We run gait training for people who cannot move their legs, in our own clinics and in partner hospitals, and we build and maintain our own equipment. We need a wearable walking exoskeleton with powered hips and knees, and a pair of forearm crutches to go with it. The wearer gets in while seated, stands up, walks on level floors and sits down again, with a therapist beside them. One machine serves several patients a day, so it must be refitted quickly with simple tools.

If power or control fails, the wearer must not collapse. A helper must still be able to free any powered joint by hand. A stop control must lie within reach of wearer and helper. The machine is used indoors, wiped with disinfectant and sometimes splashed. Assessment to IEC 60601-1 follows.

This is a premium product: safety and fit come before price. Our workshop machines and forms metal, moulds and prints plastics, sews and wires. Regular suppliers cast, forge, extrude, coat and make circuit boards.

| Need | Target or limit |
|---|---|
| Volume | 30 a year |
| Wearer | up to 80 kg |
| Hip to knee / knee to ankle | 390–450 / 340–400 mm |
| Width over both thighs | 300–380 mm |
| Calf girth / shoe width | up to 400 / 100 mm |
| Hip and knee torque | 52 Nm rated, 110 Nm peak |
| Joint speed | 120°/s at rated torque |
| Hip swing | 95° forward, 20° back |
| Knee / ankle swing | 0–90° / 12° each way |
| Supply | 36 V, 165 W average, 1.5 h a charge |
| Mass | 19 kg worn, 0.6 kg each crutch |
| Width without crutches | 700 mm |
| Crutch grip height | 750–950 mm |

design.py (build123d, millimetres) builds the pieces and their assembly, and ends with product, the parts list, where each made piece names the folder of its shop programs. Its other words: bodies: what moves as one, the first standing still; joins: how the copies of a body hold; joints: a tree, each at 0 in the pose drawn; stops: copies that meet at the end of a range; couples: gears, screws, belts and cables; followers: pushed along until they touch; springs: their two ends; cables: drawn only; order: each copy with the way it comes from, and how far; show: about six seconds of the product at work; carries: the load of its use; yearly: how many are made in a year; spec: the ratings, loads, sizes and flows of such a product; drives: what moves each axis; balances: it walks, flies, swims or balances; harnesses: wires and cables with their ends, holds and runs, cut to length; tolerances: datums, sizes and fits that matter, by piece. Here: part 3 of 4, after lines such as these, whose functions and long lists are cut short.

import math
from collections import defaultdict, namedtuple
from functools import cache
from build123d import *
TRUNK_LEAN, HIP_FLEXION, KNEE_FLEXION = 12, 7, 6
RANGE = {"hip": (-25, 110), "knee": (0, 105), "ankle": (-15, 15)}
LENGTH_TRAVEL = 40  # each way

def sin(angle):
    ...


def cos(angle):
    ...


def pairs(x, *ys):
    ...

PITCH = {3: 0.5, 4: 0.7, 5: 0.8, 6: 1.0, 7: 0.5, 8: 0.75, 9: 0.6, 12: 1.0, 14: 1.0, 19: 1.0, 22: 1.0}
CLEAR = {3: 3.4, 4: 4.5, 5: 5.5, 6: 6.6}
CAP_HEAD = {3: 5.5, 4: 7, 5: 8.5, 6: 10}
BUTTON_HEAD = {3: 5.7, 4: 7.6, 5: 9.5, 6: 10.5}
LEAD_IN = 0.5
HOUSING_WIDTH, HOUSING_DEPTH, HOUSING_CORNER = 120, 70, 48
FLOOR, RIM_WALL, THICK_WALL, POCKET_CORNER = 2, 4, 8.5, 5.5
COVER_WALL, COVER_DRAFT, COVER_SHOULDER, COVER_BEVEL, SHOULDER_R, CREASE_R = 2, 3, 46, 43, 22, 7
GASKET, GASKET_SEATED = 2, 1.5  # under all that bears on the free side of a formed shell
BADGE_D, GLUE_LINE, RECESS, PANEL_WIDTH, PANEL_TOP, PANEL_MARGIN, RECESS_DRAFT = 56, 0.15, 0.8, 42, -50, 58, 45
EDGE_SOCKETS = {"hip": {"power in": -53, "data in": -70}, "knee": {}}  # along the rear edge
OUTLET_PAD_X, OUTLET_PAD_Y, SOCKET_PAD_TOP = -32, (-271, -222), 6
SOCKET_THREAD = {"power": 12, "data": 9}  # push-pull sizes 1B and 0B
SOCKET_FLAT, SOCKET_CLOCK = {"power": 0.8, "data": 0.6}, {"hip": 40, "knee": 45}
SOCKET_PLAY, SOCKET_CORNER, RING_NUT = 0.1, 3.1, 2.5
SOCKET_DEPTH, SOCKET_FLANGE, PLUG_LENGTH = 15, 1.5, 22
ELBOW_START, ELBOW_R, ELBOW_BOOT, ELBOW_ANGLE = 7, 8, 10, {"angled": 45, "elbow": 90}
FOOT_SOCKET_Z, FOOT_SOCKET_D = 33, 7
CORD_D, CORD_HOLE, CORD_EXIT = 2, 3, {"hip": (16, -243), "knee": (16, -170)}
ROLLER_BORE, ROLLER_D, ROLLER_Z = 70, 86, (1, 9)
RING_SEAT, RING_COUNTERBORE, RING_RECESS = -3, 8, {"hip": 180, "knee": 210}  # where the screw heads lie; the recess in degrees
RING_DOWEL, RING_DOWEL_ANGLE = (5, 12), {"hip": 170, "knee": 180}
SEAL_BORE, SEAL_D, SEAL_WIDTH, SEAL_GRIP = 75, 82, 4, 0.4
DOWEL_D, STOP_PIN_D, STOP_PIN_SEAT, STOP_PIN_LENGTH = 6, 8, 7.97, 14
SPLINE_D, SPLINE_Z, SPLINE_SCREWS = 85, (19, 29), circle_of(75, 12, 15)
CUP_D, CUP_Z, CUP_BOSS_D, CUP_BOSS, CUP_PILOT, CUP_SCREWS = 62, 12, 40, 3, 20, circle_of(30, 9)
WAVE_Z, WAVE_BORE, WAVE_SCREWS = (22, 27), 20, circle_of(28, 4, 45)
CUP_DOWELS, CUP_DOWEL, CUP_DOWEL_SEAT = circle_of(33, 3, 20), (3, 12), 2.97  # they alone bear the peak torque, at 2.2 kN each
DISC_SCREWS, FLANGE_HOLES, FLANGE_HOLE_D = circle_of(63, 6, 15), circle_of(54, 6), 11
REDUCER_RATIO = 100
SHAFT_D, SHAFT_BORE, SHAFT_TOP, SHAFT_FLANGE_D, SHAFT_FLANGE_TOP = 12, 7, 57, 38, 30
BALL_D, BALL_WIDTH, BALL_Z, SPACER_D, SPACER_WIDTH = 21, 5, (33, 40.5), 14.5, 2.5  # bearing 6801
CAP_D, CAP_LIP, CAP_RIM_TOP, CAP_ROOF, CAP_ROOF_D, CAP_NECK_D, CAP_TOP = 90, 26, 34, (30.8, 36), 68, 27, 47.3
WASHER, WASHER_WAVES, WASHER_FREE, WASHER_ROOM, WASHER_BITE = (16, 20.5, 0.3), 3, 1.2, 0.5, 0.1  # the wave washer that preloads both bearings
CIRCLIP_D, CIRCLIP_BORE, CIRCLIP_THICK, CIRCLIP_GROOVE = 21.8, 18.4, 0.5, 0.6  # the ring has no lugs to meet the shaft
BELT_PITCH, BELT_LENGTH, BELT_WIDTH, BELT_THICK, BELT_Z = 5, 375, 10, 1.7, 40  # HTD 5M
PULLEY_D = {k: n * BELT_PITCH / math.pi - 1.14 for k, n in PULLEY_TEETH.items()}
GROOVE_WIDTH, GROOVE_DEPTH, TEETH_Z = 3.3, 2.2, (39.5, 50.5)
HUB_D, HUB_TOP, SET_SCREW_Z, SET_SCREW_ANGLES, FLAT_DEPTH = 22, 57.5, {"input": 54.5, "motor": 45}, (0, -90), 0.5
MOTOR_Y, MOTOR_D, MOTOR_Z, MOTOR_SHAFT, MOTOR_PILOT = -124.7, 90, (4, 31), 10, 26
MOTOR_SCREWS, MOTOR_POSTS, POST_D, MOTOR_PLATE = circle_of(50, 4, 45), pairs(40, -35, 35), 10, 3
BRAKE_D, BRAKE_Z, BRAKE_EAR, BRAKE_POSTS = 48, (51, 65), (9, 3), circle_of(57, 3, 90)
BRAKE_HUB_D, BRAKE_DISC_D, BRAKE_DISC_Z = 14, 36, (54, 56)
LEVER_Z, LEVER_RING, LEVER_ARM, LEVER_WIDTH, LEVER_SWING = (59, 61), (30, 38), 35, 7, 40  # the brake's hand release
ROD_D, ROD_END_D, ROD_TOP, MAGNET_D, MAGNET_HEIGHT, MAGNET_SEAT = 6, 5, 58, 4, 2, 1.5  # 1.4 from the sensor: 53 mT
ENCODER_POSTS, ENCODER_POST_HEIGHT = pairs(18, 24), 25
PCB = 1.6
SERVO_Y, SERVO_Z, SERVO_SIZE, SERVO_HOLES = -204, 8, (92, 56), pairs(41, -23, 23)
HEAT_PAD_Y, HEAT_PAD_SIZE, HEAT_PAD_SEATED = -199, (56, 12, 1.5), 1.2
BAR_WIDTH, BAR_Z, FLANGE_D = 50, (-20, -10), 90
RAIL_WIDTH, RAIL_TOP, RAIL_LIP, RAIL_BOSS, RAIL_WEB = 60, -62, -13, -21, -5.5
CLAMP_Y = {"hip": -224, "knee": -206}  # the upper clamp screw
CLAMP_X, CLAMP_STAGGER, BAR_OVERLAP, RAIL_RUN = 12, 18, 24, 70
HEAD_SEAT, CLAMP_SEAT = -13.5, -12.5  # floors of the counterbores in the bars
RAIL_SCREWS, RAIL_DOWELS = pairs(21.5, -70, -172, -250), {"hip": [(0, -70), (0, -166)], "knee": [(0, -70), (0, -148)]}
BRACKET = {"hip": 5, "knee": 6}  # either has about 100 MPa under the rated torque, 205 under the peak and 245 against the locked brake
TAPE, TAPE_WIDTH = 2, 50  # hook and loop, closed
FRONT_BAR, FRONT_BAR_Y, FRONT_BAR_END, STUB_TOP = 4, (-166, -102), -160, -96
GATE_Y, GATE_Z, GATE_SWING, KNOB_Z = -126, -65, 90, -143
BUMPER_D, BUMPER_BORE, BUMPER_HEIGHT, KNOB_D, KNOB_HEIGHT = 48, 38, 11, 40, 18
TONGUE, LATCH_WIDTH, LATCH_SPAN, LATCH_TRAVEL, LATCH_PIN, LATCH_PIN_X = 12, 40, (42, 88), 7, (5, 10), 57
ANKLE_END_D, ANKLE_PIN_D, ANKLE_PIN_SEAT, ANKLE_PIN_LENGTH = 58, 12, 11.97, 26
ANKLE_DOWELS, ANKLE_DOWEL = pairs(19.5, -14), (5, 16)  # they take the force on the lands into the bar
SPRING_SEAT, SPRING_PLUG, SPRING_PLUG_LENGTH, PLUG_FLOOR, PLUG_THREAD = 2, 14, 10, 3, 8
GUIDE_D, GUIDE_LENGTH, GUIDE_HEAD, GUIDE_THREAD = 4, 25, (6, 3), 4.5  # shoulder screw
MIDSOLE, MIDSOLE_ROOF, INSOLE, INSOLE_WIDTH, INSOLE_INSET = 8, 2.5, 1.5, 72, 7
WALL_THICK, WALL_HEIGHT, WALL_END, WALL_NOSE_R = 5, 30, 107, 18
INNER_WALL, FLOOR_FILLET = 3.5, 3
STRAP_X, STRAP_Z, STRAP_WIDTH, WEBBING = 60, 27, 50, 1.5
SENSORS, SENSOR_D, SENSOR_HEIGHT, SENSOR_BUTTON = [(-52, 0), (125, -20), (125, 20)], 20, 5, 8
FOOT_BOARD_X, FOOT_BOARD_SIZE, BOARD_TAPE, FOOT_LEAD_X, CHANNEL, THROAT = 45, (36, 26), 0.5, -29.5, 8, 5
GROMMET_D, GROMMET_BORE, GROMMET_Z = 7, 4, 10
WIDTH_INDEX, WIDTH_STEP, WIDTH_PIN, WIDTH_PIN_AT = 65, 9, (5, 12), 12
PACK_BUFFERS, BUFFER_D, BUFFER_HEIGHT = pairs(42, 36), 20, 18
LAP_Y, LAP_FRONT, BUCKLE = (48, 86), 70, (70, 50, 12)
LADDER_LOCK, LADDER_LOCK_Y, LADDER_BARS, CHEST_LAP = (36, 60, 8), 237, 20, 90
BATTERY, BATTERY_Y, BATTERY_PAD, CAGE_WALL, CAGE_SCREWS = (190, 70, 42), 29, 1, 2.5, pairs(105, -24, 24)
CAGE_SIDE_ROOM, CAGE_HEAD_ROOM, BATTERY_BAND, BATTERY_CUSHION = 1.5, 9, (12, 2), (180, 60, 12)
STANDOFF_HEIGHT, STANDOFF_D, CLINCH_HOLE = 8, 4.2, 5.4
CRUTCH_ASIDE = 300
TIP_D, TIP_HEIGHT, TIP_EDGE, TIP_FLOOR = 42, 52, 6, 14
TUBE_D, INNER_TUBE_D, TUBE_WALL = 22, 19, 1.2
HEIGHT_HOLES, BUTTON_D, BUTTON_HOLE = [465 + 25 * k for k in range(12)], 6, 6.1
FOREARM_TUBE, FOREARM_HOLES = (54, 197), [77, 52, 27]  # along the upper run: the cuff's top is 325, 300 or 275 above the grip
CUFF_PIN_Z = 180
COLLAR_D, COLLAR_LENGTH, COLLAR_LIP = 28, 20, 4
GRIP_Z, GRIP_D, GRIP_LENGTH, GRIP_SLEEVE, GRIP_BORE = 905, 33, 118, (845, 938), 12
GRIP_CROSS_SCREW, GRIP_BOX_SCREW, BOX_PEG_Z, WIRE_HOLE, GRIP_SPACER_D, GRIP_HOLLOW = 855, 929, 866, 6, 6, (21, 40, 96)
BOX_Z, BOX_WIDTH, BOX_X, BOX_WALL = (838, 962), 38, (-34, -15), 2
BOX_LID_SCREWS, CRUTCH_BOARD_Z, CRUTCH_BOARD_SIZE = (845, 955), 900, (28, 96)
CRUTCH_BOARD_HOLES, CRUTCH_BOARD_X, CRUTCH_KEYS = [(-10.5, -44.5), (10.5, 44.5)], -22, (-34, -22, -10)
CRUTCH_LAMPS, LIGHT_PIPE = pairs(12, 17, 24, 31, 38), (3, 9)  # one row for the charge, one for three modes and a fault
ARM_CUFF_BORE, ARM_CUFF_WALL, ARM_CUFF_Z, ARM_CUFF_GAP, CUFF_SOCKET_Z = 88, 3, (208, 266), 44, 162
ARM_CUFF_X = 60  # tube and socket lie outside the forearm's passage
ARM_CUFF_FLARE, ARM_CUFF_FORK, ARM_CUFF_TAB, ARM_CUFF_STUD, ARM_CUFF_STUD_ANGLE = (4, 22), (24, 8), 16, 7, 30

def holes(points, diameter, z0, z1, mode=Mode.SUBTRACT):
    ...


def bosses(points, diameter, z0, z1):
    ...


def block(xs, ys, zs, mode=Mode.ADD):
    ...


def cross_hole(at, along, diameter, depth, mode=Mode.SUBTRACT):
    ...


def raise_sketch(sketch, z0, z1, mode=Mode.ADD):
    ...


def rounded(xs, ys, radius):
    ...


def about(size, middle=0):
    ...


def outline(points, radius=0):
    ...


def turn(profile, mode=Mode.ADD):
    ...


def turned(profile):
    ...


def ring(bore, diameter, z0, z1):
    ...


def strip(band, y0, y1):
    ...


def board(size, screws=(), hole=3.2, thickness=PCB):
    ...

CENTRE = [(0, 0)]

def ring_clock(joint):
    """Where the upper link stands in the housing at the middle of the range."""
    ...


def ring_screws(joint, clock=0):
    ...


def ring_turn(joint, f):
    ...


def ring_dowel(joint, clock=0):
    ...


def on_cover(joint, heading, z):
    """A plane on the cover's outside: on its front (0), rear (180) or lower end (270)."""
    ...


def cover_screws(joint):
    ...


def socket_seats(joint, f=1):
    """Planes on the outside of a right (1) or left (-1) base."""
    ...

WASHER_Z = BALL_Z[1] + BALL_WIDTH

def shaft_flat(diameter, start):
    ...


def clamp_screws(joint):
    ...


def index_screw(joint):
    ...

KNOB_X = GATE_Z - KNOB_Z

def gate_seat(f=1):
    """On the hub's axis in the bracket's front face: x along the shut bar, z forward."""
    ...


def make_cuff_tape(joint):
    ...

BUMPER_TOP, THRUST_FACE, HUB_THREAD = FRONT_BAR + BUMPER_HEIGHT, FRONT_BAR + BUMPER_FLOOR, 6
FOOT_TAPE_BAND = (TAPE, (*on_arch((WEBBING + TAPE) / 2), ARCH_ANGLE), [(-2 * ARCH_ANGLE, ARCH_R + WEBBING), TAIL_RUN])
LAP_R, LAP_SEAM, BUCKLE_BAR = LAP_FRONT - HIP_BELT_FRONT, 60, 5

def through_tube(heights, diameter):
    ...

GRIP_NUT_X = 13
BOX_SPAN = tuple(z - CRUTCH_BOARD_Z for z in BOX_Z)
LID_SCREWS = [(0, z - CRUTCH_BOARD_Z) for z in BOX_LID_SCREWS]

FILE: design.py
def make_crutch_lid():
    with BuildPart() as part:
        raise_sketch(rounded(about(BOX_WIDTH), BOX_SPAN, 6), 0, BOX_WALL)
        fillet(part.faces().sort_by(Axis.Z)[-1].edges(), 1.5)
        holes(LID_SCREWS, 2.5, 0, BOX_WALL)
        holes([(0, y) for y in CRUTCH_KEYS], 8, 0, BOX_WALL)
        holes(CRUTCH_LAMPS, LIGHT_PIPE[0] + 0.2, 0, BOX_WALL)
    return part.part


def make_crutch_board():
    return board(CRUTCH_BOARD_SIZE, CRUTCH_BOARD_HOLES, hole=2.4)


def cuff_flare(diameter, mode):
    """The cuff's mouth opens toward the elbow."""
    spread, height = ARM_CUFF_FLARE
    with Locations((ARM_CUFF_X - spread, 0, ARM_CUFF_Z[1] - height / 2)):
        Cone(diameter / 2 - spread - 0.5, diameter / 2 + spread, height, mode=mode)


def make_arm_cuff():
    centre, outside = [(ARM_CUFF_X, 0)], ARM_CUFF_BORE + 2 * ARM_CUFF_WALL
    (low, high), (fork, slot), wall = ARM_CUFF_Z, ARM_CUFF_FORK, ARM_CUFF_X - outside / 2
    rim, bore = wall - 2 * ARM_CUFF_FLARE[0], wall + ARM_CUFF_WALL
    spine = [(-7, FOREARM_TUBE[1] - 10), (7, FOREARM_TUBE[1] - 10), (bore + 1, low), (bore + 1, high - 14), (wall - 3, high - 14), (-7, low + 14)]
    with BuildPart() as part:
        bosses(centre, outside, low, high)
        cuff_flare(outside, Mode.ADD)
        for angle in about(2 * ARM_CUFF_STUD_ANGLE, 180):
            cross_hole((*centre[0], low + 14), (cos(angle), sin(angle), 0), ARM_CUFF_STUD, outside / 2 + 1.5, Mode.ADD)
        extrude(Plane.XZ * outline([(wall + 22, low), (wall + outside + 7, low), (wall + outside + 7, low + 22)]), amount=outside, both=True, mode=Mode.SUBTRACT)
        turn([(0, CUFF_SOCKET_Z), (COLLAR_D, CUFF_SOCKET_Z, 1), (COLLAR_D, FOREARM_TUBE[1] + 8, 3), (0, FOREARM_TUBE[1] + 8)])
        extrude(Plane.XZ * outline(spine), amount=fork / 2, both=True)
        block((-COLLAR_D, wall - 4), about(slot), (low + 2, high - ARM_CUFF_FLARE[1] + 8), Mode.SUBTRACT)
        raise_sketch(rounded((rim - 1, rim + ARM_CUFF_WALL), about(fork), 1.5), high - 5, high + ARM_CUFF_TAB)
        holes(centre, ARM_CUFF_BORE, CUFF_SOCKET_Z, high)
        cuff_flare(ARM_CUFF_BORE, Mode.SUBTRACT)
        block((ARM_CUFF_X, 2 * outside), about(ARM_CUFF_GAP), (low, high), Mode.SUBTRACT)
        holes(CENTRE, INNER_TUBE_D + 0.3, CUFF_SOCKET_Z, FOREARM_TUBE[1])
        through_tube([CUFF_PIN_Z], BUTTON_HOLE)
    return part.part


# ======== Bought parts


def hexagon(flats, z0, z1, mode=Mode.ADD):
    with BuildSketch() as sketch:
        RegularPolygon(flats / 2, 6, major_radius=False)
    raise_sketch(sketch.sketch, z0, z1, mode)

def make_screw(standard, size, length):
    tip = [(0, -length), (size, -length, 0.12 * size)]
    with BuildPart() as part:
        if standard == "ISO4762":
            top = size
            turn(tip + [(size, 0), (CAP_HEAD[size], 0), (CAP_HEAD[size], top, 0.1 * size), (0, top)])
        elif standard == "ISO7380":
            top, head = 0.55 * size, BUTTON_HEAD[size]
            turn(tip + [(size, 0), (head, 0), (head, 0.15 * top), (0.8 * head, 0.65 * top), (0.45 * head, top), (0, top)])
        elif standard == "ISO10642":
            top = 0
            turn(tip + [(size, -0.62 * size), (2.24 * size, 0), (0, 0)])
        elif standard == "ISO4026":
            top = 0
            turn(tip + [(size, 0), (0, 0)])
        else:
            top = 0.8 * size
            turn([(0, -length), (size, 0.8 * size - length), (size, 0), (1.9 * size, 0), (1.9 * size, top, 0.3 * size), (0, top)])
        hexagon((0.8 if standard == "ISO4762" else 0.55) * size, top - 0.45 * size, top, Mode.SUBTRACT)
    return part.part


def make_nut(size, flats, height):
    with BuildPart() as part:
        hexagon(flats, 0, height)
        holes(CENTRE, size, 0, height)
    return part.part


def make_lock_nut():
    with BuildPart() as part:
        add(make_nut(4, 7, 3.2))
        turn([(4, 3.2), (6.6, 3.2), (6.6, 5, 0.5), (4, 5)])
    return part.part


def make_ring_nut(size):
    with BuildPart() as part:
        turn([(size, 0), (size + 2.5, 0), (size + 2.5, RING_NUT), (size, RING_NUT)])
        block(about(2 * size), about(1.5), (RING_NUT - 0.8, RING_NUT), Mode.SUBTRACT)
    return part.part


def make_dowel(d, length):
    return turned([(0, 0), (d, 0, 0.6), (d, length, 0.6), (0, length)])


def make_clinch_nut():
    return turned([(4, -0.9), (CLINCH_HOLE, -0.9), (CLINCH_HOLE, 0), (7.9, 0), (7.9, 2), (4, 2)])


def make_encoder_post():
    with BuildPart() as part:
        hexagon(5, 0, ENCODER_POST_HEIGHT)
        bosses(CENTRE, 3, -5, 0)
        holes(CENTRE, 3, ENCODER_POST_HEIGHT - 7, ENCODER_POST_HEIGHT)
    return part.part


def ball_row(d):
    return [(d, 0), (d, BALL_WIDTH / 2 - 1), (d - 1.6, BALL_WIDTH / 2), (d, BALL_WIDTH / 2 + 1), (d, BALL_WIDTH)]


def make_wave_washer():
    (bore, diameter, thickness), steps = WASHER, 12
    rise = (WASHER_ROOM - thickness) / 2 + WASHER_BITE
    with BuildPart() as wave:
        for k in range(steps + 1):
            with BuildSketch(Plane.XZ.rotated((0, 0, 360 / WASHER_WAVES * k / steps))):
                with Locations(((bore + diameter) / 4, WASHER_ROOM / 2 + rise * cos(360 * k / steps))):
                    Rectangle((diameter - bore) / 2, thickness)
        loft()
    with BuildPart() as part:
        with PolarLocations(0, WASHER_WAVES):
            add(wave.part)
    return part.part


def make_circlip():
    with BuildPart() as part:
        bosses(CENTRE, CIRCLIP_D, -CIRCLIP_THICK, 0)
        holes(CENTRE, CIRCLIP_BORE, -CIRCLIP_THICK, 0)
        block((0, CIRCLIP_D), about(4), (-CIRCLIP_THICK, 0), Mode.SUBTRACT)
    return part.part


def make_o_ring():
    with BuildPart() as part:
        Torus(33.75, 0.75)
    return part.part


def make_lip_seal():
    lip, outside = SEAL_BORE - SEAL_GRIP, SEAL_D + SEAL_GRIP
    return turned([(SEAL_BORE + 1, 0), (outside, 0), (outside, SEAL_WIDTH), (SEAL_D - 2, SEAL_WIDTH), (SEAL_D - 2, 1), (SEAL_BORE + 3, 1), (SEAL_BORE + 1.5, 3.5), (lip, 3.5), (lip, 3)])


def make_circular_spline():
    with BuildPart() as part:
        turn([(CUP_D + 0.4, SPLINE_Z[0]), (SPLINE_D, SPLINE_Z[0], 0.4), (SPLINE_D, SPLINE_Z[1], 0.4), (CUP_D + 0.4, SPLINE_Z[1])])
        holes(SPLINE_SCREWS, CLEAR[3], *SPLINE_Z)
    return part.part


def make_flexspline():
    top = CUP_Z + CUP_BOSS
    with BuildPart() as part:
        turn([(CUP_PILOT, CUP_Z), (CUP_BOSS_D, CUP_Z), (CUP_BOSS_D, top - 0.6), (CUP_D, top - 0.6), (CUP_D, SPLINE_Z[1]), (CUP_D - 1.2, SPLINE_Z[1]), (CUP_D - 1.2, top), (CUP_PILOT, top)])
        holes(CUP_SCREWS, CLEAR[4], CUP_Z, top)
        holes(CUP_DOWELS, CUP_DOWEL[0], CUP_Z, top)
    return part.part


def make_wave_generator():
    with BuildPart() as part:
        turn([(WAVE_BORE, WAVE_Z[0]), (CUP_D - 1.4, WAVE_Z[0], 0.5), (CUP_D - 1.4, SPLINE_Z[1]), (SHAFT_FLANGE_D + 4, SPLINE_Z[1]), (SHAFT_FLANGE_D + 4, WAVE_Z[1]), (WAVE_BORE, WAVE_Z[1], 0.5)])
        holes(WAVE_SCREWS, 3, *WAVE_Z)
    return part.part


def make_motor_stator():
    low, high = MOTOR_Z
    with BuildPart() as part:
        turn([(0, low), (MOTOR_D, low, 1.5), (MOTOR_D, high, 1), (MOTOR_PILOT, high), (MOTOR_PILOT, high + 2), (MOTOR_SHAFT + 0.04, high + 2), (MOTOR_SHAFT + 0.04, high - 9),
              (61, high - 9), (61, low + 2), (0, low + 2)])
        holes(MOTOR_SCREWS, 4, high - 7, high)
    return part.part


def make_motor_rotor():
    low, high = MOTOR_Z
    shaft = MOTOR_SHAFT - 0.02
    with BuildPart() as part:
        turn([(0, low + 2.2), (60, low + 2.2), (60, high - 9.2), (shaft, high - 9.2), (shaft, SHAFT_TOP, LEAD_IN), (0, SHAFT_TOP)])
        shaft_flat(MOTOR_SHAFT, TEETH_Z[0])
    return part.part


def make_brake_stator():
    low, high = BRAKE_Z
    room, lever_room = (BRAKE_DISC_Z[0] - 0.1, BRAKE_DISC_Z[1] + 0.1), (LEVER_Z[0] - 0.05, LEVER_Z[1] + 0.05)
    stop = [Vector(r, LEVER_WIDTH / 2 + 0.03).rotate(Axis.Z, LEVER_SWING / 2) for r in (LEVER_RING[0] / 2, BRAKE_D)]
    with BuildPart() as part:
        with BuildSketch(Plane.XY.offset(low)):
            for x, y in BRAKE_POSTS:
                SlotCenterPoint((0.75 * x, 0.75 * y), (x, y), BRAKE_EAR[0])
        extrude(amount=BRAKE_EAR[1])
        turn([(BRAKE_HUB_D + 1, low), (BRAKE_D, low), (BRAKE_D, high, 1), (BRAKE_HUB_D + 1, high)])
        holes(CENTRE, BRAKE_DISC_D + 1, *room)
        add(ring(LEVER_RING[0] - 0.1, LEVER_RING[1] + 0.2, *lever_room), mode=Mode.SUBTRACT)
        raise_sketch(outline([(p.X, p.Y) for p in stop] + [(p.X, -p.Y) for p in reversed(stop)]), *lever_room, Mode.SUBTRACT)
        holes(BRAKE_POSTS, CLEAR[3], low, high)
    return part.part


def make_brake_rotor():
    """The friction disc slides on the motor shaft, whose flat drives it."""
    with BuildSketch() as bore:
        Circle(MOTOR_SHAFT / 2 + 0.01)
        with Locations((MOTOR_SHAFT / 2 - FLAT_DEPTH + 0.02, 0)):
            Rectangle(MOTOR_SHAFT, MOTOR_SHAFT, align=(Align.MIN, Align.CENTER), mode=Mode.SUBTRACT)
    with BuildPart() as part:
        bosses(CENTRE, BRAKE_HUB_D, BRAKE_Z[0], SHAFT_TOP)
        bosses(CENTRE, BRAKE_DISC_D, *BRAKE_DISC_Z)
        raise_sketch(bore.sketch, *BRAKE_Z, Mode.SUBTRACT)
    return part.part


def make_brake_lever():
    """Turned, its ramps lift the armature; let go, it springs back and the brake holds again."""
    with BuildPart() as part:
        bosses(CENTRE, LEVER_RING[1], *LEVER_Z)
        raise_sketch(rounded((0, LEVER_ARM + LEVER_WIDTH / 2), about(LEVER_WIDTH), 3), *LEVER_Z)
        holes(CENTRE, LEVER_RING[0], *LEVER_Z)
        holes([(LEVER_ARM, 0)], CORD_HOLE, *LEVER_Z)
    return part.part


def make_spring_plug():
    with BuildPart() as part:
        turn([(GUIDE_D + 0.2, 0), (SPRING_PLUG, 0, LEAD_IN), (SPRING_PLUG, SPRING_PLUG_LENGTH, LEAD_IN), (GUIDE_D + 0.2, SPRING_PLUG_LENGTH)])
        hexagon(8, PLUG_FLOOR, SPRING_PLUG_LENGTH, Mode.SUBTRACT)
    return part.part


def make_spring_guide():
    (head, height), tip = GUIDE_HEAD, -GUIDE_LENGTH - GUIDE_THREAD
    with BuildPart() as part:
        turn([(0, tip), (3, tip, 0.3), (3, -GUIDE_LENGTH), (GUIDE_D, -GUIDE_LENGTH), (GUIDE_D, 0), (head, 0), (head, height, 0.3), (0, height)])
        hexagon(2, height - 2, height, Mode.SUBTRACT)
    return part.part


def belt_loop(grow):
    big, small = PULLEY_D["input"] / 2 + grow, PULLEY_D["motor"] / 2 + grow
    slant = math.degrees(math.asin((big - small) / -MOTOR_Y))
    upper, lower = pairs(big * cos(slant), -big * sin(slant)), pairs(small * cos(slant), MOTOR_Y - small * sin(slant))
    with BuildSketch() as sketch:
        with BuildLine():
            ThreePointArc(upper[0], (0, big), upper[1])
            Line(upper[1], lower[1])
            ThreePointArc(lower[1], (0, MOTOR_Y - small), lower[0])
            Line(lower[0], upper[0])
        make_face()
    return sketch.sketch


def make_toothed_belt():
    with BuildPart() as part:
        raise_sketch(belt_loop(BELT_THICK), BELT_Z, BELT_Z + BELT_WIDTH)
        raise_sketch(belt_loop(0.02), BELT_Z, BELT_Z + BELT_WIDTH, Mode.SUBTRACT)
    return part.part


def make_slab(length, width, height, corner):
    with BuildPart() as part:
        raise_sketch(rounded(about(length), about(width), corner), 0, height)
    return part.part


def make_battery_band():
    (length, width, _), (height, thickness) = BATTERY, BATTERY_BAND
    with BuildPart() as part:
        raise_sketch(rounded(about(length + 2 * thickness), about(width + 2 * thickness), 6 + thickness), 0, height)
        raise_sketch(rounded(about(length), about(width), 6), 0, height, Mode.SUBTRACT)
    return part.part


def plug_nose(thread):
    """With the bead of its latch."""
    return [(0, -5), (thread - 3, -5), (thread - 3, -3.5), (thread - 2.4, -2.5), (thread - 3, -2.2)]


def make_socket(thread, depth=SOCKET_DEPTH):
    return turned([(0, -depth), (thread - 3, -depth), (thread - 3, 3 - depth), (thread, 3 - depth), (thread, 0), (thread + 2, 0), (thread + 2, SOCKET_FLANGE, 0.4),
                   (thread - 3, SOCKET_FLANGE), *reversed(plug_nose(thread))])


def make_keyed_socket(kind):
    thread = SOCKET_THREAD[kind]
    body = make_socket(thread)
    with BuildPart() as part:
        add(body)
        block(about(thread), (-thread, SOCKET_FLAT[kind] - thread / 2), (-SOCKET_DEPTH, 0), Mode.SUBTRACT)
    return part.part


def make_plug(thread, length):
    return turned([*plug_nose(thread), (thread - 3, SOCKET_FLANGE), (thread, SOCKET_FLANGE), (thread, 0.6 * length), (thread - 3.5, length), (0, length)])


def elbow_end(angle):
    return Pos(0, ELBOW_R, ELBOW_START) * Rot(-angle, 0, 0) * Pos(0, -ELBOW_R, 0)


def make_elbow_plug(thread, angle):
    with BuildSketch() as section:
        Circle(thread / 2)
    with BuildPart() as part:
        turn([*plug_nose(thread), (thread - 3, SOCKET_FLANGE), (thread, SOCKET_FLANGE), (thread, ELBOW_START), (0, ELBOW_START)])
        revolve(Pos(0, 0, ELBOW_START) * section.sketch, Axis((0, ELBOW_R, ELBOW_START), (-1, 0, 0)), angle)
        extrude(elbow_end(angle) * section.sketch, amount=ELBOW_BOOT, taper=10)
    return part.part


def make_panel_unit(thread, depth, head):
    """A switch or lamp for a round hole; head: its profile above the panel."""
    return turned([(0, -depth), (thread - 2, -depth), (thread - 2, -10), (thread, -10), (thread, 0), *head, (0, head[-1][1])])


STOP_DEPTH, SWITCH_DEPTH, LAMP_DEPTH, STEP_BUTTON_DEPTH = 32, 22, 18, 18


def make_stop_button():
    return make_panel_unit(22, STOP_DEPTH, [(29, 0), (29, 6), (20, 6), (20, 14), (40, 14), (40, 20), (30, 25)])


def make_main_switch():
    return make_panel_unit(19, SWITCH_DEPTH, [(23, 0), (23, 2, 0.8), (15, 2), (15, 3.5)])


def make_status_lamp():
    return make_panel_unit(8, LAMP_DEPTH, [(11, 0), (11, 1.5, 0.5), (5, 1.5), (5, 3, 1)])


def make_light_pipe():
    d, length = LIGHT_PIPE
    return turned([(0, -length), (d, -length), (d, 0), (d + 1, 0), (d + 1, 0.6, 0.3), (0, 0.6)])


def make_step_button():
    return make_panel_unit(GRIP_BORE, STEP_BUTTON_DEPTH, [(15, 0), (15, 2, 0.6), (9, 2), (9, 4.5)])


def make_buckle():
    length, width, height = BUCKLE
    with BuildPart() as part:
        raise_sketch(rounded(about(length), about(width), 6), *about(height))
        chamfer(part.faces().sort_by(Axis.Z)[-1].edges(), 2.5)
        for side in (-1, 1):
            block((side * (length / 2 - 2 * BUCKLE_BAR), side * length), about(LAP_Y[1] - LAP_Y[0] + 1), about(height), Mode.SUBTRACT)
            cross_hole((side * (length / 2 - BUCKLE_BAR), 3 - width / 2, 0), (0, 1, 0), BUCKLE_BAR, width - 6, Mode.ADD)
        holes([(0, side * (width / 2 + 4)) for side in (-1, 1)], 20, -height, height)
    return part.part


def make_ladder_lock():
    length, width, height = LADDER_LOCK
    with BuildPart() as part:
        raise_sketch(rounded(about(length), about(width), 3), *about(height))
        block(about(length), about(STRAP_WIDTH + 1), about(height), Mode.SUBTRACT)
        for x in about(LADDER_BARS):
            cross_hole((x, 3 - width / 2, 0), (0, 1, 0), BUCKLE_BAR, width - 6, Mode.ADD)
        block(about(BUCKLE_BAR), about(width - 6), about(BUCKLE_BAR))
    return part.part


def make_cable_grommet():
    collar = GROMMET_D + 1.5
    return turned([(GROMMET_BORE, -WALL_THICK - FLOOR_FILLET), (GROMMET_D, -WALL_THICK - FLOOR_FILLET, LEAD_IN), (GROMMET_D, 0), (collar, 0), (collar, 1.5, LEAD_IN), (GROMMET_BORE, 1.5, LEAD_IN)])


def make_sole_sensor():
    top = MIDSOLE + 0.3  # its button stands proud, and takes the tread first
    return turned([(0, 0), (SENSOR_D, 0), (SENSOR_D, SENSOR_HEIGHT), (SENSOR_BUTTON, SENSOR_HEIGHT), (SENSOR_BUTTON, top), (0, top)])


KNOB_THREAD = 11


def make_knob():
    return turned([(6, 0), (28, 0), (28, 5), (KNOB_D, 8), (KNOB_D, KNOB_HEIGHT, 2.5), (0, KNOB_HEIGHT), (0, KNOB_THREAD), (6, KNOB_THREAD)])


def make_crutch_tip():
    with BuildPart() as part:
        turn([(0, 0), (TIP_D, 0), (TIP_D, 14), (32, 22), (27, TIP_HEIGHT), (INNER_TUBE_D - 0.6, TIP_HEIGHT), (INNER_TUBE_D - 0.6, TIP_FLOOR), (0, TIP_FLOOR)])
        fillet(part.faces().sort_by(Axis.Z)[0].edges(), TIP_EDGE)
    return part.part


def make_lock_pin(grip):
    """A ball-detent pin; its head lies on the tube."""
    detent = [(BUTTON_D, -grip - 2), (BUTTON_D + 1.2, -grip - 0.7), (BUTTON_D, -grip - 0.1)]
    return turned([(0, -grip - 3.5), (BUTTON_D, -grip - 3.5, 1), *detent, (BUTTON_D, 0), (9, 0), (9, 2, 0.8), (0, 2)])


# ======== Parts list

SHAPES, PIECES = {}, {}
ALLOY, STRUCTURAL, SHEET_ALLOY, STAINLESS = "aluminium 7075-T6", "aluminium 6061-T6", "aluminium 5052-H32", "stainless steel 304"
ANODISED = "#a09e9a anodised aluminium"


def made(material, finish, *names, **more):
    for name in names:
        folder = name.lower().replace(" ", "_")
        SHAPES[name] = globals()["make_" + folder]
        PIECES[name] = {"folder": folder, "material": material, "finish": finish, **more}


def bought(name, what, shape, **more):
    SHAPES[name], PIECES[name] = shape, {"bought": what, **more}


def threads(points, size, z0, z1, male=False):
    return [{"male": male, "d": size, "pitch": PITCH[size], "from": [x, y, z0], "to": [x, y, z1]} for x, y in points]


made(ALLOY, ANODISED, "Right hip base", "Left hip base", "Right knee base", "Left knee base", "Hip bearing ring", "Knee bearing ring", "Output flange", "Clamp disc",
     "Input cap", "Input pulley", "Motor pulley", "Thigh rail", "Shank rail", "Thigh bar", "Shank bar", "Hip link", "Ankle case", "Right hip block", "Left hip block", "Back plate",
     "Waist rail", "Waist arm", "Width cap", "Right thigh bracket", "Left thigh bracket", "Front bar", "Shin bracket", "Right foot tray", "Left foot tray")
made(ALLOY, "#5c5a56 anodised aluminium", "Ankle stem")
made(STRUCTURAL, ANODISED, "Latch", "Shin shell", "Bumper cap", "Cuff washer", "Belt washer", "Switch plate")
made(STRUCTURAL, "aluminium", "Lower tube", "Main tube", "Forearm tube")
made(SHEET_ALLOY, ANODISED, "Motor plate")
made(SHEET_ALLOY, "black paint", "Pack plate")
made(STAINLESS, "stainless steel", "Input shaft", "Spacer", "Spring seat")
made("stainless steel 420", "stainless steel", "Nut plate")  # from plate that comes tempered to 800 MPa
made("brass C360", "brass", "Encoder rod")
made("phosphor bronze", "bronze", "Ankle bush")
made("spring steel", "zinc steel", "Front spring", "Rear spring")
made("ABS", "#6e161e paint", "Hip cover", "Knee cover")
made("ABS", "#18191b plastic", "Back case")
made("PC", "#86aede plastic", "Badge")
made("acetal (POM)", "black plastic", "Bumper")
made("ABS", "#55565a plastic", "Collar")
made("PA12", "black plastic", "Grip", "Battery cage", "Cable clamp", "Midsole")
made("PA12", "white plastic", "Crutch box", "Crutch lid")
made("PA12", "#55565a plastic", "Arm cuff")
made("rubber", "black rubber", "Sole", "Insole")
made("fabric", "black fabric", "Thigh cuff", "Shin cuff", "Foot strap", "Back pad", "Hip belt", "Chest belt", "Lap strap", "Shoulder strap", "Shoulder tab")
made("foam", "black foam", "Thigh pad", "Shin pad", "Hip pad", "Chest pad")
made("FR4", "green plastic", "Servo board", "Encoder board", "Foot board", "Power board", "Main board", "Crutch board")

MOTOR = "flat brushless motor 90 mm 36 V 160 W 0.5 Nm 3000 rpm with Hall sensors and incremental encoder"
BRAKE = "spring-applied holding brake 48 mm 36 V 4 W 0.6 Nm, with leads and self-returning hand release lever"
REDUCER = "strain wave reducer component set CSD-25-100, with dowel holes"
ROLLER = "crossed roller bearing RA7008UU 70x86x8"
STEEL = {"material": "steel", "finish": "steel"}
NICKEL = {"material": "brass", "finish": "nickel"}
BLACK = {"material": "PA6", "finish": "black plastic"}
RUBBER = {"material": "rubber NBR", "finish": "black rubber"}
HARDENED = {"material": "bearing steel 100Cr6", "finish": "steel"}
FOOT_SOCKET_DEPTH = 10
bought("Motor stator", MOTOR, make_motor_stator, grams=400, material="steel", finish="black paint", threads=threads(MOTOR_SCREWS, 4, MOTOR_Z[1], MOTOR_Z[1] - 7))
bought("Motor rotor", MOTOR, make_motor_rotor, grams=200, **STEEL)
bought("Brake stator", BRAKE, make_brake_stator, grams=108, **STEEL)
bought("Brake rotor", BRAKE, make_brake_rotor, grams=12, **STEEL)
bought("Brake lever", BRAKE, make_brake_lever, grams=9, **STEEL)
bought("Brake post", f"STANDOFF M3x{BRAKE_Z[0] - MOTOR_Z[1]}", lambda: ring(3, STANDOFF_D, 0, BRAKE_Z[0] - MOTOR_Z[1]))
bought("Circular spline", REDUCER, make_circular_spline, grams=140, **STEEL)
bought("Flexspline", REDUCER, make_flexspline, grams=35, **STEEL)
bought("Wave generator", REDUCER, make_wave_generator, grams=65, threads=threads(WAVE_SCREWS, 3, WAVE_Z[1], WAVE_Z[0]), **STEEL)
bought("Roller outer ring", ROLLER, lambda: turned([(78.1, ROLLER_Z[0]), (ROLLER_D, ROLLER_Z[0], 0.5), (ROLLER_D, ROLLER_Z[1], 0.5), (78.1, ROLLER_Z[1])]), grams=55, **STEEL)
bought("Roller inner ring", ROLLER, lambda: turned([(ROLLER_BORE, ROLLER_Z[0], 0.5), (78, ROLLER_Z[0]), (78, ROLLER_Z[1]), (ROLLER_BORE, ROLLER_Z[1], 0.5)]), grams=45, **STEEL)
bought("Bearing outer ring", "BEARING 6801", lambda: turned([(BALL_D, 0, 0.3), (BALL_D, BALL_WIDTH, 0.3), *reversed(ball_row(15))]))
bought("Bearing inner ring", "BEARING 6801", lambda: turned([(SHAFT_D, 0, 0.3), *ball_row(14.9), (SHAFT_D, BALL_WIDTH, 0.3)]))
bought("Wave washer", "bearing preload wave washer {}x{}x{}, {} waves, free height {}".format(*WASHER, WASHER_WAVES, WASHER_FREE), make_wave_washer, grams=0.3,
       material="spring steel", finish="steel", flexible=True)
bought("Circlip", "internal single-turn retaining ring 21x0.5, without lugs", make_circlip, grams=0.4, material="spring steel", finish="blackened steel", flexible=True)
bought("Cap O ring", "ORING 66x1.5", make_o_ring, **RUBBER)
bought("Lip seal", "radial lip seal NBR 75x82x4", make_lip_seal, grams=5, **RUBBER)
bought("Toothed belt", f"toothed belt HTD {BELT_LENGTH}-5M-{BELT_WIDTH}", make_toothed_belt, grams=14, material="rubber CR", finish="black rubber")
bought("Encoder magnet", f"diametric NdFeB disc magnet {MAGNET_D}x{MAGNET_HEIGHT}", lambda: turned([(0, 0), (MAGNET_D, 0, 0.2), (MAGNET_D, MAGNET_HEIGHT, 0.2), (0, MAGNET_HEIGHT)]),
       grams=0.2, **STEEL)
bought("Encoder post", "hex standoff M3x25 male-female", make_encoder_post, grams=4, **NICKEL,
       threads=threads(CENTRE, 3, 0, -5, male=True) + threads(CENTRE, 3, ENCODER_POST_HEIGHT, ENCODER_POST_HEIGHT - 7))
bought("Stop pin", f"hardened dowel pin ISO 8734 {STOP_PIN_D}x{STOP_PIN_LENGTH}", lambda: make_dowel(STOP_PIN_D, STOP_PIN_LENGTH), grams=5.5, **HARDENED)
bought("Ankle pin", f"hardened dowel pin ISO 8734 {ANKLE_PIN_D}x{ANKLE_PIN_LENGTH}, stainless C1", lambda: make_dowel(ANKLE_PIN_D, ANKLE_PIN_LENGTH), grams=23,
       material="stainless steel 420", finish="stainless steel")
bought("Cup dowel", "hardened dowel pin ISO 8734 {}x{}".format(*CUP_DOWEL), lambda: make_dowel(*CUP_DOWEL), grams=0.7, **HARDENED)
bought("Ankle dowel", "ISO2338 {}x{}".format(*ANKLE_DOWEL), lambda: make_dowel(*ANKLE_DOWEL))
bought("Ring dowel", "ISO2338 {}x{}".format(*RING_DOWEL), lambda: make_dowel(*RING_DOWEL))
bought("Width pin", "ISO2338 {}x{}".format(*WIDTH_PIN), lambda: make_dowel(*WIDTH_PIN))
bought("Latch pin", "ISO2338 {}x{}".format(*LATCH_PIN), lambda: make_dowel(*LATCH_PIN))
bought("Latch stud", "STUD M6x18", lambda: turned([(0, 0), (6, 0), (6, 18, 0.6), (0, 18)]))
bought("Spring plug", f"vented hexagon socket screw plug M{SPRING_PLUG}x1x{SPRING_PLUG_LENGTH} with locking patch", make_spring_plug, grams=8, material="steel", finish="blackened steel",
       threads=threads(CENTRE, SPRING_PLUG, SPRING_PLUG_LENGTH, 0, male=True))
bought("Spring guide", f"stainless shoulder screw {GUIDE_D}x{GUIDE_LENGTH}, thread M3, with locking patch", make_spring_guide, grams=3.3, material=STAINLESS, finish="stainless steel",
       threads=threads(CENTRE, 3, -GUIDE_LENGTH, -GUIDE_LENGTH - GUIDE_THREAD, male=True))
bought("Board tape", "double-sided insulating foam tape {}x{}x{}".format(*FOOT_BOARD_SIZE, BOARD_TAPE), lambda: make_slab(*FOOT_BOARD_SIZE, BOARD_TAPE, 2), grams=0.4,
       material="foam", finish="grey foam")
# The hook half is sewn to one end of a cuff, belt or strap, and the loop half to the other; the closed pair is drawn as one
for name, length, shape in (("Thigh tape", 250, lambda: make_cuff_tape("hip")), ("Shin tape", 160, lambda: make_cuff_tape("knee")),
                            ("Chest tape", 2 * CHEST_LAP, lambda: make_slab(2 * CHEST_LAP, TAPE_WIDTH, TAPE, 2)), ("Foot tape", 85, lambda: strip(FOOT_TAPE_BAND, *about(TAPE_WIDTH)))):
    bought(name, f"sew-on hook and loop tape {TAPE_WIDTH} mm, both halves, {length} long", shape, grams=round(0.03 * length), material="fabric", finish="black fabric")
bought("Rail dowel", f"ISO2338 {DOWEL_D}x12", lambda: make_dowel(DOWEL_D, 12))
bought("Thermal pad", "silicone thermal pad 56x12x1.5, 3 W/mK", lambda: make_slab(*HEAT_PAD_SIZE, 2), grams=3, material="silicone", finish="grey rubber")
for kind, what, grams in (("power", "size 1B, 5 poles, 5 A, for AWG20", 10), ("data", "size 0B, 4 poles, 2 A", 6)):
    size = SOCKET_THREAD[kind]
    bought(f"{kind.title()} socket", f"keyed push-pull panel socket with a flat, {what}", lambda k=kind: make_keyed_socket(k), grams=grams, **NICKEL,
           threads=threads(CENTRE, size, 0, 3 - SOCKET_DEPTH, male=True))
    bought(f"Ring nut M{size}", f"slotted ring nut M{size}x{PITCH[size]:g}", lambda d=size: make_ring_nut(d), grams=1, threads=threads(CENTRE, size, 0, RING_NUT), **NICKEL)
    for form, angle in ELBOW_ANGLE.items():
        bought(f"{kind.title()} {form} plug", f"keyed push-pull cable plug, {angle} degrees, {what}", lambda d=SOCKET_THREAD[kind], a=angle: make_elbow_plug(d, a), grams=grams, **BLACK)
bought("Foot socket", "keyed push-pull panel socket size 00, 4 poles", lambda: make_socket(FOOT_SOCKET_D, FOOT_SOCKET_DEPTH), grams=2, threads=threads(CENTRE, FOOT_SOCKET_D, 0, 3 - FOOT_SOCKET_DEPTH, male=True), **NICKEL)
bought("Foot plug", "keyed push-pull cable plug size 00, 4 poles", lambda: make_plug(FOOT_SOCKET_D, PLUG_LENGTH), grams=2, **NICKEL)
bought("Cable grommet", f"rubber sleeve grommet {GROMMET_BORE}x{GROMMET_D}x{WALL_THICK + FLOOR_FILLET}", make_cable_grommet, grams=0.4, **RUBBER)
bought("Sole sensor", "button force sensor 20x8.3, 1000 N, resistive, with leads", make_sole_sensor, grams=8, **STEEL)
bought("Battery", "lithium-ion battery pack 36 V 7 Ah 35 A (50 A for 10 s), ten 5C pouch cells, with protection board and thermistor", lambda: make_slab(*BATTERY, 6),
       grams=1100, material="PVC", finish="blue plastic")
bought("Battery pad", "self-adhesive insulating foam pad {}x{}x{}".format(*BATTERY[:2], BATTERY_PAD), lambda: make_slab(*BATTERY[:2], BATTERY_PAD, 6), grams=3,
       material="foam", finish="black foam")
bought("Battery band", "self-adhesive foam tape {}x{}, 520 long".format(*BATTERY_BAND), make_battery_band, grams=2, material="foam", finish="black foam")
bought("Battery cushion", "self-adhesive soft polyurethane foam pad {}x{}x{}".format(*BATTERY_CUSHION), lambda: make_slab(*BATTERY_CUSHION, 6), grams=6, material="foam", finish="black foam")
bought("Stop button", "latching emergency stop switch 22 mm, three break contacts, 60 V 2 A", make_stop_button, grams=35, threads=threads(CENTRE, 22, 0, -10, male=True), material="PA6", finish="red plastic")
bought("Main switch", "latching push switch 19 mm 60 V 3 A", make_main_switch, grams=18, threads=threads(CENTRE, 19, 0, -10, male=True), **NICKEL)
bought("Charge socket", "keyed charging socket 12 mm, 2 poles, 42 V 3 A", lambda: make_socket(12), grams=10, threads=threads(CENTRE, 12, 0, -10, male=True), **NICKEL)
bought("Status lamp", "panel LED indicator 8 mm, red and green, common cathode, 2 V 20 mA", make_status_lamp, grams=4, threads=threads(CENTRE, 8, 0, -10, male=True), **NICKEL)
bought("Light pipe", "panel light pipe {}x{}".format(*LIGHT_PIPE), make_light_pipe, grams=0.1, material="PC", finish="clear")
for size, flats, grams in ((7, 9, 0.8), (8, 10, 0.9), (9, 11, 1), (12, 15, 2), (19, 22, 3.5), (22, 26, 5)):
    bought(f"Panel nut M{size}", f"panel nut M{size}x{PITCH[size]:g}", lambda d=size, af=flats: make_nut(d, af, 3), grams=grams, threads=threads(CENTRE, size, 0, 3), **NICKEL)
bought("Step button", "momentary push switch 12 mm with leads, 12 V 50 mA", make_step_button, grams=6, **NICKEL)
bought("Buckle", "side release buckle for 38 mm webbing", make_buckle, grams=20, material="acetal (POM)", finish="#8a8a8c plastic")
bought("Ladder lock", "ladder lock for 50 mm webbing", make_ladder_lock, grams=9, material="acetal (POM)", finish="black plastic")
bought("Knob", f"round knob {KNOB_D} mm with M6 bush", make_knob, grams=20, threads=threads(CENTRE, 6, 0, KNOB_THREAD), **BLACK)
bought("Pack buffer", f"self-adhesive rubber buffer {BUFFER_D}x{BUFFER_HEIGHT}", lambda: make_dowel(BUFFER_D, BUFFER_HEIGHT), grams=7, **RUBBER)
bought("Crutch tip", "rubber crutch ferrule for 19 mm tube", make_crutch_tip, grams=42, material="rubber NR", finish="black rubber")
bought("Height pin", "ball detent pin 6x22", lambda: make_lock_pin(TUBE_D), grams=6, material="steel", finish="blackened steel")
bought("Cuff pin", f"ISO2338 {DOWEL_D}x{COLLAR_D}", lambda: make_dowel(DOWEL_D, COLLAR_D))
bought("Clinch nut", "CLINCH M4", make_clinch_nut)
bought("Board standoff", f"STANDOFF M3x{STANDOFF_HEIGHT}", lambda: ring(3, STANDOFF_D, 0, STANDOFF_HEIGHT))
bought("Lock nut M4", "ISO10511 M4", make_lock_nut)
bought("Grip spacer", f"steel spacer sleeve {GRIP_SPACER_D}x4.2x{GRIP_NUT_X - BOX_X[1]}", lambda: ring(4.2, GRIP_SPACER_D, BOX_X[1], GRIP_NUT_X), grams=3, **STEEL)

# ======== Placing and order of assembly

PLACES, BODIES = defaultdict(list), defaultdict(list, waist=[])
JOINS, JOINTS, COUPLES, DRIVES, STOPS, SPRINGS, FOLLOWERS = [], [], [], [], [], [], []
# Machine screws are class 10.9 or better, and go in with threadlocker, which is no join here
SCREW_KINDS = {"Cap": "ISO4762", "Button": "ISO7380", "Countersunk": "ISO10642", "Set": "ISO4026", "Tapping": "TAPPING"}
FLIP, OUT, IN = Rot(180, 0, 0), (0, 0, 1), (0, 0, -1)
FORWARD = {"right": 1, "left": -1}


def point(frame, x=0, y=0, z=0):
    return [round(v, 3) for v in (frame * Pos(x, y, z)).position]


def way(frame, direction):
    return [round(v, 6) for v in ((frame * Pos(*direction)).position - frame.position).normalized()]


Socket = namedtuple("Socket", "copy kind frame body")


class Bench:
    """A sub-assembly: places copies in its frame, and keeps the steps that put them there."""

    def __init__(self, name, frame, body):
        self.name, self.frame, self.body, self.steps = name, frame, body, []

    def place(self, piece, at=Pos(), body=None):
        PLACES[piece].append(self.frame * at)
        name = f"{piece}-{len(PLACES[piece])}"
        BODIES[body or self.body].append(name)
        return name

    def step(self, names, side, travel, **more):
        move = {"from": way(self.frame, side), "travel": travel} if self.steps and not more else more
        self.steps.append({"put": names, **move})
        return names

    def put(self, piece, at=Pos(), side=OUT, travel=70, body=None, **more):
        return self.step([self.place(piece, at, body)], side, travel, **more)[0]

    def put_all(self, piece, places, side=OUT, travel=70, body=None):
        return self.step([self.place(piece, at, body) for at in places], side, travel)

    def screw(self, kind, size, length, places, travel=None, body=None, **more):
        """Screws that go in the same way; each place is the face under a head."""
        standard = SCREW_KINDS[kind]
        label = f"{'' if kind == 'Tapping' else 'M'}{size}x{length}"
        piece = f"{kind} screw {label}"
        bought(piece, f"{standard} {label}", lambda: make_screw(standard, size, length), **more)
        return self.put_all(piece, places, way(places[0], OUT), travel or length + 50, body)

    def gasket(self, size, seat):
        """Lays a rubber washer on seat, and gives the seat on top of it."""
        outside = size + 4
        bought(f"Gasket {size}", f"flat sealing washer NBR {size}x{outside}x{GASKET}", lambda: ring(size, outside, -GASKET, 0), **RUBBER)
        self.put(f"Gasket {size}", seat * Pos(0, 0, GASKET_SEATED), way(seat, OUT), 20)
        return seat * Pos(0, 0, GASKET_SEATED)

    def set_screws(self, shaft, z, body):
        """The first bears on the shaft's flat, the second on its round."""
        for angle, flat in zip(SET_SCREW_ANGLES, (FLAT_DEPTH, 0)):
            self.screw("Set", 3, 5, [Rot(0, 0, angle) * Pos(shaft / 2 - flat + 5, 0, z) * Rot(0, 90, 0)], body=body)

    def socket(self, kind, seat):
        return Socket(self.put(f"{kind.title()} socket", seat, way(seat, OUT), 30), kind, self.frame * seat, self.body)

    def take(self, other, side=OUT, travel=80):
        self.steps.append({"group": other.name, "steps": other.steps})
        first = len(self.steps) == 1
        self.steps.append({"put": ["@" + other.name], **({} if first else {"from": way(self.frame, side), "travel": travel})})


def on_top(points, z, y=0):
    return [Pos(px, py + y, z) for px, py in points]


def underneath(points, z):
    return [at * FLIP for at in on_top(points, z)]


def join(how, host, *names):
    JOINS.extend([name, host, how] for name in names)


def joint(name, kind, on, moves, frame, axis, **more):
    JOINTS.append({"name": name, "type": kind, "on": on, "moves": moves, "at": point(frame), "axis": way(frame, axis), **more})

def build_drive(side, kind, frame, own, upper):
    """One drive on its base, which rides on the body own; its output flange belongs to upper."""
    name, f, limb = f"{side} {kind}", FORWARD[side], own.split()[1]
    fast, rotor, release = f"{name} input", f"{name} motor", f"{name} brake release"
    drive = Bench(f"{name} drive", frame, own)
    drive.base = drive.put(f"{name.capitalize()} base")
    join("press", drive.base, *drive.put_all("Ring dowel", on_top(ring_dowel(kind, ring_turn(kind, f)), RING_SEAT), IN))
    drive.sockets = {}
    for use, seat in socket_seats(kind, f).items():
        size, wall = use.split()[0], THICK_WALL if use in EDGE_SOCKETS[kind] else SOCKET_PAD_TOP
        drive.sockets[use] = drive.socket(size, Location(seat))
        drive.put(f"Ring nut M{SOCKET_THREAD[size]}", Location(seat) * Pos(0, 0, -wall) * FLIP, -seat.z_dir, 12)

    flexion, axis = (HIP_FLEXION, (0, 0, f)) if kind == "hip" else (KNEE_FLEXION, (0, 0, -f))
    drive.link = Rot(0, 0, -axis[2] * flexion)
    output = Bench(f"{name} output", frame * drive.link, upper)
    flange = output.put("Output flange")
    inner, outer = output.step([output.place("Roller inner ring"), output.place("Roller outer ring", body=own)], OUT, 30)
    # Flange, disc and flexspline are one marked set: their dowel holes are reamed while they are screwed together, before the roller ring goes in
    output.put("Clamp disc")
    join("press", flange, *output.put_all("Cup dowel", on_top(CUP_DOWELS, CUP_Z + CUP_BOSS - CUP_DOWEL[1])))
    output.screw("Countersunk", 3, 10, on_top(DISC_SCREWS, CUP_Z))
    rod = output.put("Encoder rod")
    drive.take(output, IN)
    retainer = Bench(f"{name} ring", frame * Rot(0, 0, ring_turn(kind, f)), own)
    ring_copy = retainer.put(f"{kind.title()} bearing ring")
    join("press", ring_copy, retainer.put("Lip seal", Pos(0, 0, -SEAL_WIDTH - 0.4), IN))
    drive.take(retainer, IN)
    drive.screw("Button", 4, 12, underneath([(f * x, y) for x, y in ring_screws(kind, ring_clock(kind))], RING_SEAT))
    # Bearing seats and the holes of the dowels are drawn at size: they are transition fits (H7, k5, m6) with retaining compound
    join("press", drive.base, outer)
    join("press", flange, inner, rod)

    drive.put("Circular spline")
    flexspline = drive.put("Flexspline", drive.link, body=upper)
    drive.screw("Cap", 4, 14, [drive.link * at for at in on_top(CUP_SCREWS, CUP_Z + CUP_BOSS)], body=upper)

    cap = Bench(f"{name} cap", frame, own)
    cap_copy = cap.put("Input cap")
    cap.put("Wave washer", Pos(0, 0, WASHER_Z), IN)
    inner_rings = []
    for z in reversed(BALL_Z):
        rings = cap.step([cap.place("Bearing inner ring", Pos(0, 0, z), fast), cap.place("Bearing outer ring", Pos(0, 0, z))], IN, 40)
        inner_rings.append(rings[0])
        if z == BALL_Z[1]:
            cap.put("Spacer", Pos(0, 0, z - SPACER_WIDTH), IN, body=fast)
    join("snap", cap_copy, cap.put("Circlip", Pos(0, 0, BALL_Z[0]), IN))
    cap.put("Cap O ring", Pos(0, 0, SPLINE_Z[1] + 0.6), IN)
    shaft = Bench(f"{name} shaft", frame, fast)
    wave = shaft.put("Wave generator")
    join("press", shaft.put("Input shaft"), *inner_rings)
    shaft.screw("Countersunk", 3, 8, on_top(WAVE_SCREWS, SHAFT_FLANGE_TOP))
    cap.take(shaft, IN)
    cap.put("Spacer", Pos(0, 0, WASHER_Z), body=fast)
    big_pulley = cap.put("Input pulley", body=fast)
    cap.set_screws(SHAFT_D, SET_SCREW_Z["input"], fast)
    drive.take(cap)
    drive.screw("Cap", 3, 20, on_top(SPLINE_SCREWS, CAP_RIM_TOP))
    join("glue", rod, drive.put("Encoder magnet", Pos(0, 0, ROD_TOP - MAGNET_SEAT), body=upper))

    slide = Bench(f"{name} rail", frame, own)
    drive.rail = slide.put(f"{limb.title()} rail")
    join("press", drive.rail, *slide.put_all("Rail dowel", on_top(RAIL_DOWELS[kind], FLOOR - 12)))
    slide.put("Nut plate", Pos(0, CLAMP_Y[kind] - CLAMP_STAGGER / 2, RAIL_WEB), body=f"{own} bar")
    drive.take(slide, IN)
    drive.screw("Cap", 4, 14, on_top(RAIL_SCREWS[:2], SOCKET_PAD_TOP))
    drive.screw("Cap", 4, 10, on_top(RAIL_SCREWS[2:], FLOOR))

    motor = Bench(f"{name} motor unit", frame * Pos(0, MOTOR_Y, 0), own)
    drive.stator, rotor_copy = motor.step([motor.place("Motor stator"), motor.place("Motor rotor", body=rotor)], OUT, 0)
    mount = Bench(f"{name} motor plate", motor.frame * Pos(0, 0, MOTOR_Z[1]), own)
    drive.plate = mount.put("Motor plate")
    join("press", drive.plate, *mount.put_all("Brake post", on_top(BRAKE_POSTS, 0), IN))
    motor.take(mount)
    motor.screw("Button", 4, 8, on_top(MOTOR_SCREWS, MOTOR_Z[1] + MOTOR_PLATE))
    small_pulley = motor.put("Motor pulley", body=rotor)
    motor.set_screws(MOTOR_SHAFT, SET_SCREW_Z["motor"], rotor)
    drive.take(motor)
    belt_copy = drive.put("Toothed belt", in_place="threaded")
    drive.screw("Cap", 4, 10, on_top(MOTOR_POSTS, MOTOR_Z[1] + MOTOR_PLATE, MOTOR_Y))
    drive.brake, _, lever = drive.step([drive.place("Brake stator", Pos(0, MOTOR_Y)), drive.place("Brake rotor", Pos(0, MOTOR_Y), rotor), drive.place("Brake lever", LEVER_REST, release)], OUT, 30)
    drive.screw("Button", 3, 8, on_top(BRAKE_POSTS, BRAKE_Z[0] + BRAKE_EAR[1], MOTOR_Y))

    # The pad holds by its own tack until the board squeezes it
    join("glue", drive.base, drive.put("Thermal pad", Pos(0, HEAT_PAD_Y, SERVO_Z - HEAT_PAD_SEATED)))
    drive.board = drive.put("Servo board", Pos(0, SERVO_Y, SERVO_Z))
    drive.screw("Button", 3, 6, on_top(SERVO_HOLES, SERVO_Z + PCB, SERVO_Y))
    drive.put_all("Encoder post", on_top(ENCODER_POSTS, CAP_ROOF[1]))
    drive.encoder = drive.put("Encoder board", Pos(0, 0, ENCODER_TOP) * Rot(0, 180, 0))
    drive.last = drive.screw("Button", 3, 6, on_top(ENCODER_POSTS, ENCODER_TOP))[0]

    joint(name, "hinge", upper, own, frame, axis, range=[limit - flexion for limit in RANGE[kind]], after={f"{side} crutch": CRUTCH_ASIDE})
    joint(fast, "hinge", own, fast, frame * Pos(0, 0, BALL_Z[1]), axis)
    joint(rotor, "hinge", own, rotor, frame * Pos(0, MOTOR_Y, MOTOR_Z[1]), axis)
    # A helper pulls the cord on the cover, and moves the joint without any power
    joint(release, "hinge", own, release, frame * Pos(0, MOTOR_Y, sum(LEVER_Z) / 2), IN, range=[0, LEVER_SWING], holds_by=[lever, drive.brake])
    STOPS.extend({"joint": release, "at": at, "between": [lever, drive.brake]} for at in (0, LEVER_SWING))
    COUPLES.append({"follows": fast, "drive": name, "ratio": REDUCER_RATIO, "between": [wave, flexspline], "unit": True})
    COUPLES.append({"follows": rotor, "drive": fast, "between": [small_pulley, big_pulley], "belt": belt_copy})
    # 0.5 Nm x 150 x 70 %; the reducer limits the peak; 3000 rpm / 150. Without power the brake holds 0.6 Nm x 150 = 90 Nm, and 130 with the gearing's friction
    DRIVES.append({"joint": name, "by": [drive.stator, rotor_copy], "rated": 52, "peak": 110, "speed": 120, "brake": True})
    return drive


ENCODER_TOP = CAP_ROOF[1] + ENCODER_POST_HEIGHT + PCB
LEVER_REST = Pos(0, MOTOR_Y) * Rot(0, 0, LEVER_SWING / 2)


def close_drive(drive, kind):
    lid = Bench(drive.name + " cover", drive.frame, drive.body)
    drive.cover = lid.put(f"{kind.title()} cover")
    join("glue", drive.cover, lid.put("Badge", Pos(0, 0, HOUSING_DEPTH - RECESS + GLUE_LINE)))
    if kind == "knee":
        drive.sockets["foot"] = lid.socket("foot", lid.gasket(FOOT_SOCKET_D, FOOT_SOCKET))
        lid.put("Panel nut M7", FOOT_SOCKET * Pos(0, 0, -COVER_WALL) * FLIP, way(FOOT_SOCKET, IN), 12)
    drive.take(lid)
    for seat in cover_screws(kind):
        drive.screw("Button", 3, 10, [drive.gasket(3, Location(seat))], finish="#c2a84a zinc steel")


FOOT_SOCKET = Location(on_cover("knee", 270, FOOT_SOCKET_Z))


def clamp_bar(drive, kind, bar_copy):
    """Two screws clamp the bar in its rail; the index screw sets the length in steps of 10 mm."""
    own = drive.body
    screws = drive.screw("Cap", 5, 12, underneath(clamp_screws(kind), CLAMP_SEAT), body=f"{own} bar")
    index = underneath([index_screw(kind)], BAR_Z[0])
    drive.screw("Button", 4, 14, index, body=f"{own} index")
    joint(f"{own} index", "screw", own, f"{own} index", drive.frame * index[0], OUT, pitch=PITCH[4], range=[0, INDEX_TURNS], comes_out=True)
    joint(f"{own} length", "slide", own, f"{own} bar", drive.frame * Pos(0, CLAMP_Y[kind], BAR_Z[1]), (0, -1, 0), range=[-LENGTH_TRAVEL, LENGTH_TRAVEL],
          after=leg_raised(own.split()[0]) | {f"{own} index": INDEX_TURNS}, holds_by=[bar_copy, drive.rail])
    STOPS.extend({"joint": f"{own} length", "at": at, "between": [screws[0], drive.rail]} for at in (-LENGTH_TRAVEL, LENGTH_TRAVEL))


INDEX_TURNS = 21 * 360


def leg_raised(side):
    return {f"{side} crutch": CRUTCH_ASIDE, f"{side} hip": 36}


def build_gate(drive, side):
    """A turn of the knob frees the latch; slid out of its notch, it lets the front bar swing down beside the thigh."""
    f, gate_body, latch_body, knob_body = FORWARD[side], f"{side} front bar", f"{side} latch", f"{side} knob"
    seat = Location(gate_seat(f))
    bracket, gate = Bench(f"{side} thigh bracket", drive.frame, drive.body), Bench(f"{side} gate", drive.frame * seat, gate_body)
    slide = Bench(f"{side} latch plate", gate.frame * Pos(0, 0, -BRACKET["hip"]), latch_body)
    wing, latch = bracket.put(f"{side.title()} thigh bracket"), slide.put("Latch")
    join("press", latch, slide.put("Latch stud", Pos(KNOB_X, 0), IN))
    bar_copy = gate.put("Front bar", Pos() if f > 0 else Pos(0, 0, FRONT_BAR) * FLIP)
    pin = gate.put("Latch pin", Pos(LATCH_PIN_X, 0, -BRACKET["hip"]))
    join("press", bar_copy, pin)
    gate.take(slide, IN)
    gate.put("Knob", Pos(KNOB_X, 0, FRONT_BAR), body=knob_body)
    gate.put("Bumper")
    bracket.take(gate, (f, 0, 0))
    bracket.put("Bumper cap", seat, (f, 0, 0))
    bracket.screw("Button", HUB_THREAD, 16, [seat * Pos(0, 0, -BRACKET["hip"]) * FLIP], 130)

    free = {f"{side} crutch": CRUTCH_ASIDE}
    joint(knob_body, "screw", latch_body, knob_body, gate.frame * Pos(KNOB_X, 0, FRONT_BAR), OUT, pitch=PITCH[6], range=[0, KNOB_THREAD * 360], comes_out=True, after=free)
    joint(latch_body, "slide", gate_body, latch_body, gate.frame * Pos(LATCH_PIN_X, 0), (1, 0, 0), range=[0, LATCH_TRAVEL], after=free | {knob_body: 360}, holds_by=[latch, bar_copy])
    joint(gate_body, "hinge", drive.body, gate_body, gate.frame * Pos(0, 0, FRONT_BAR), (0, 0, -f), range=[0, GATE_SWING],
          after=free | {knob_body: 360, latch_body: LATCH_TRAVEL}, holds_by=[latch, wing])
    STOPS.extend({"joint": latch_body, "at": at, "between": [latch, pin]} for at in (0, LATCH_TRAVEL))
    STOPS.extend({"joint": gate_body, "at": at, "between": [latch, wing]} for at in (0, GATE_SWING))
    return bracket
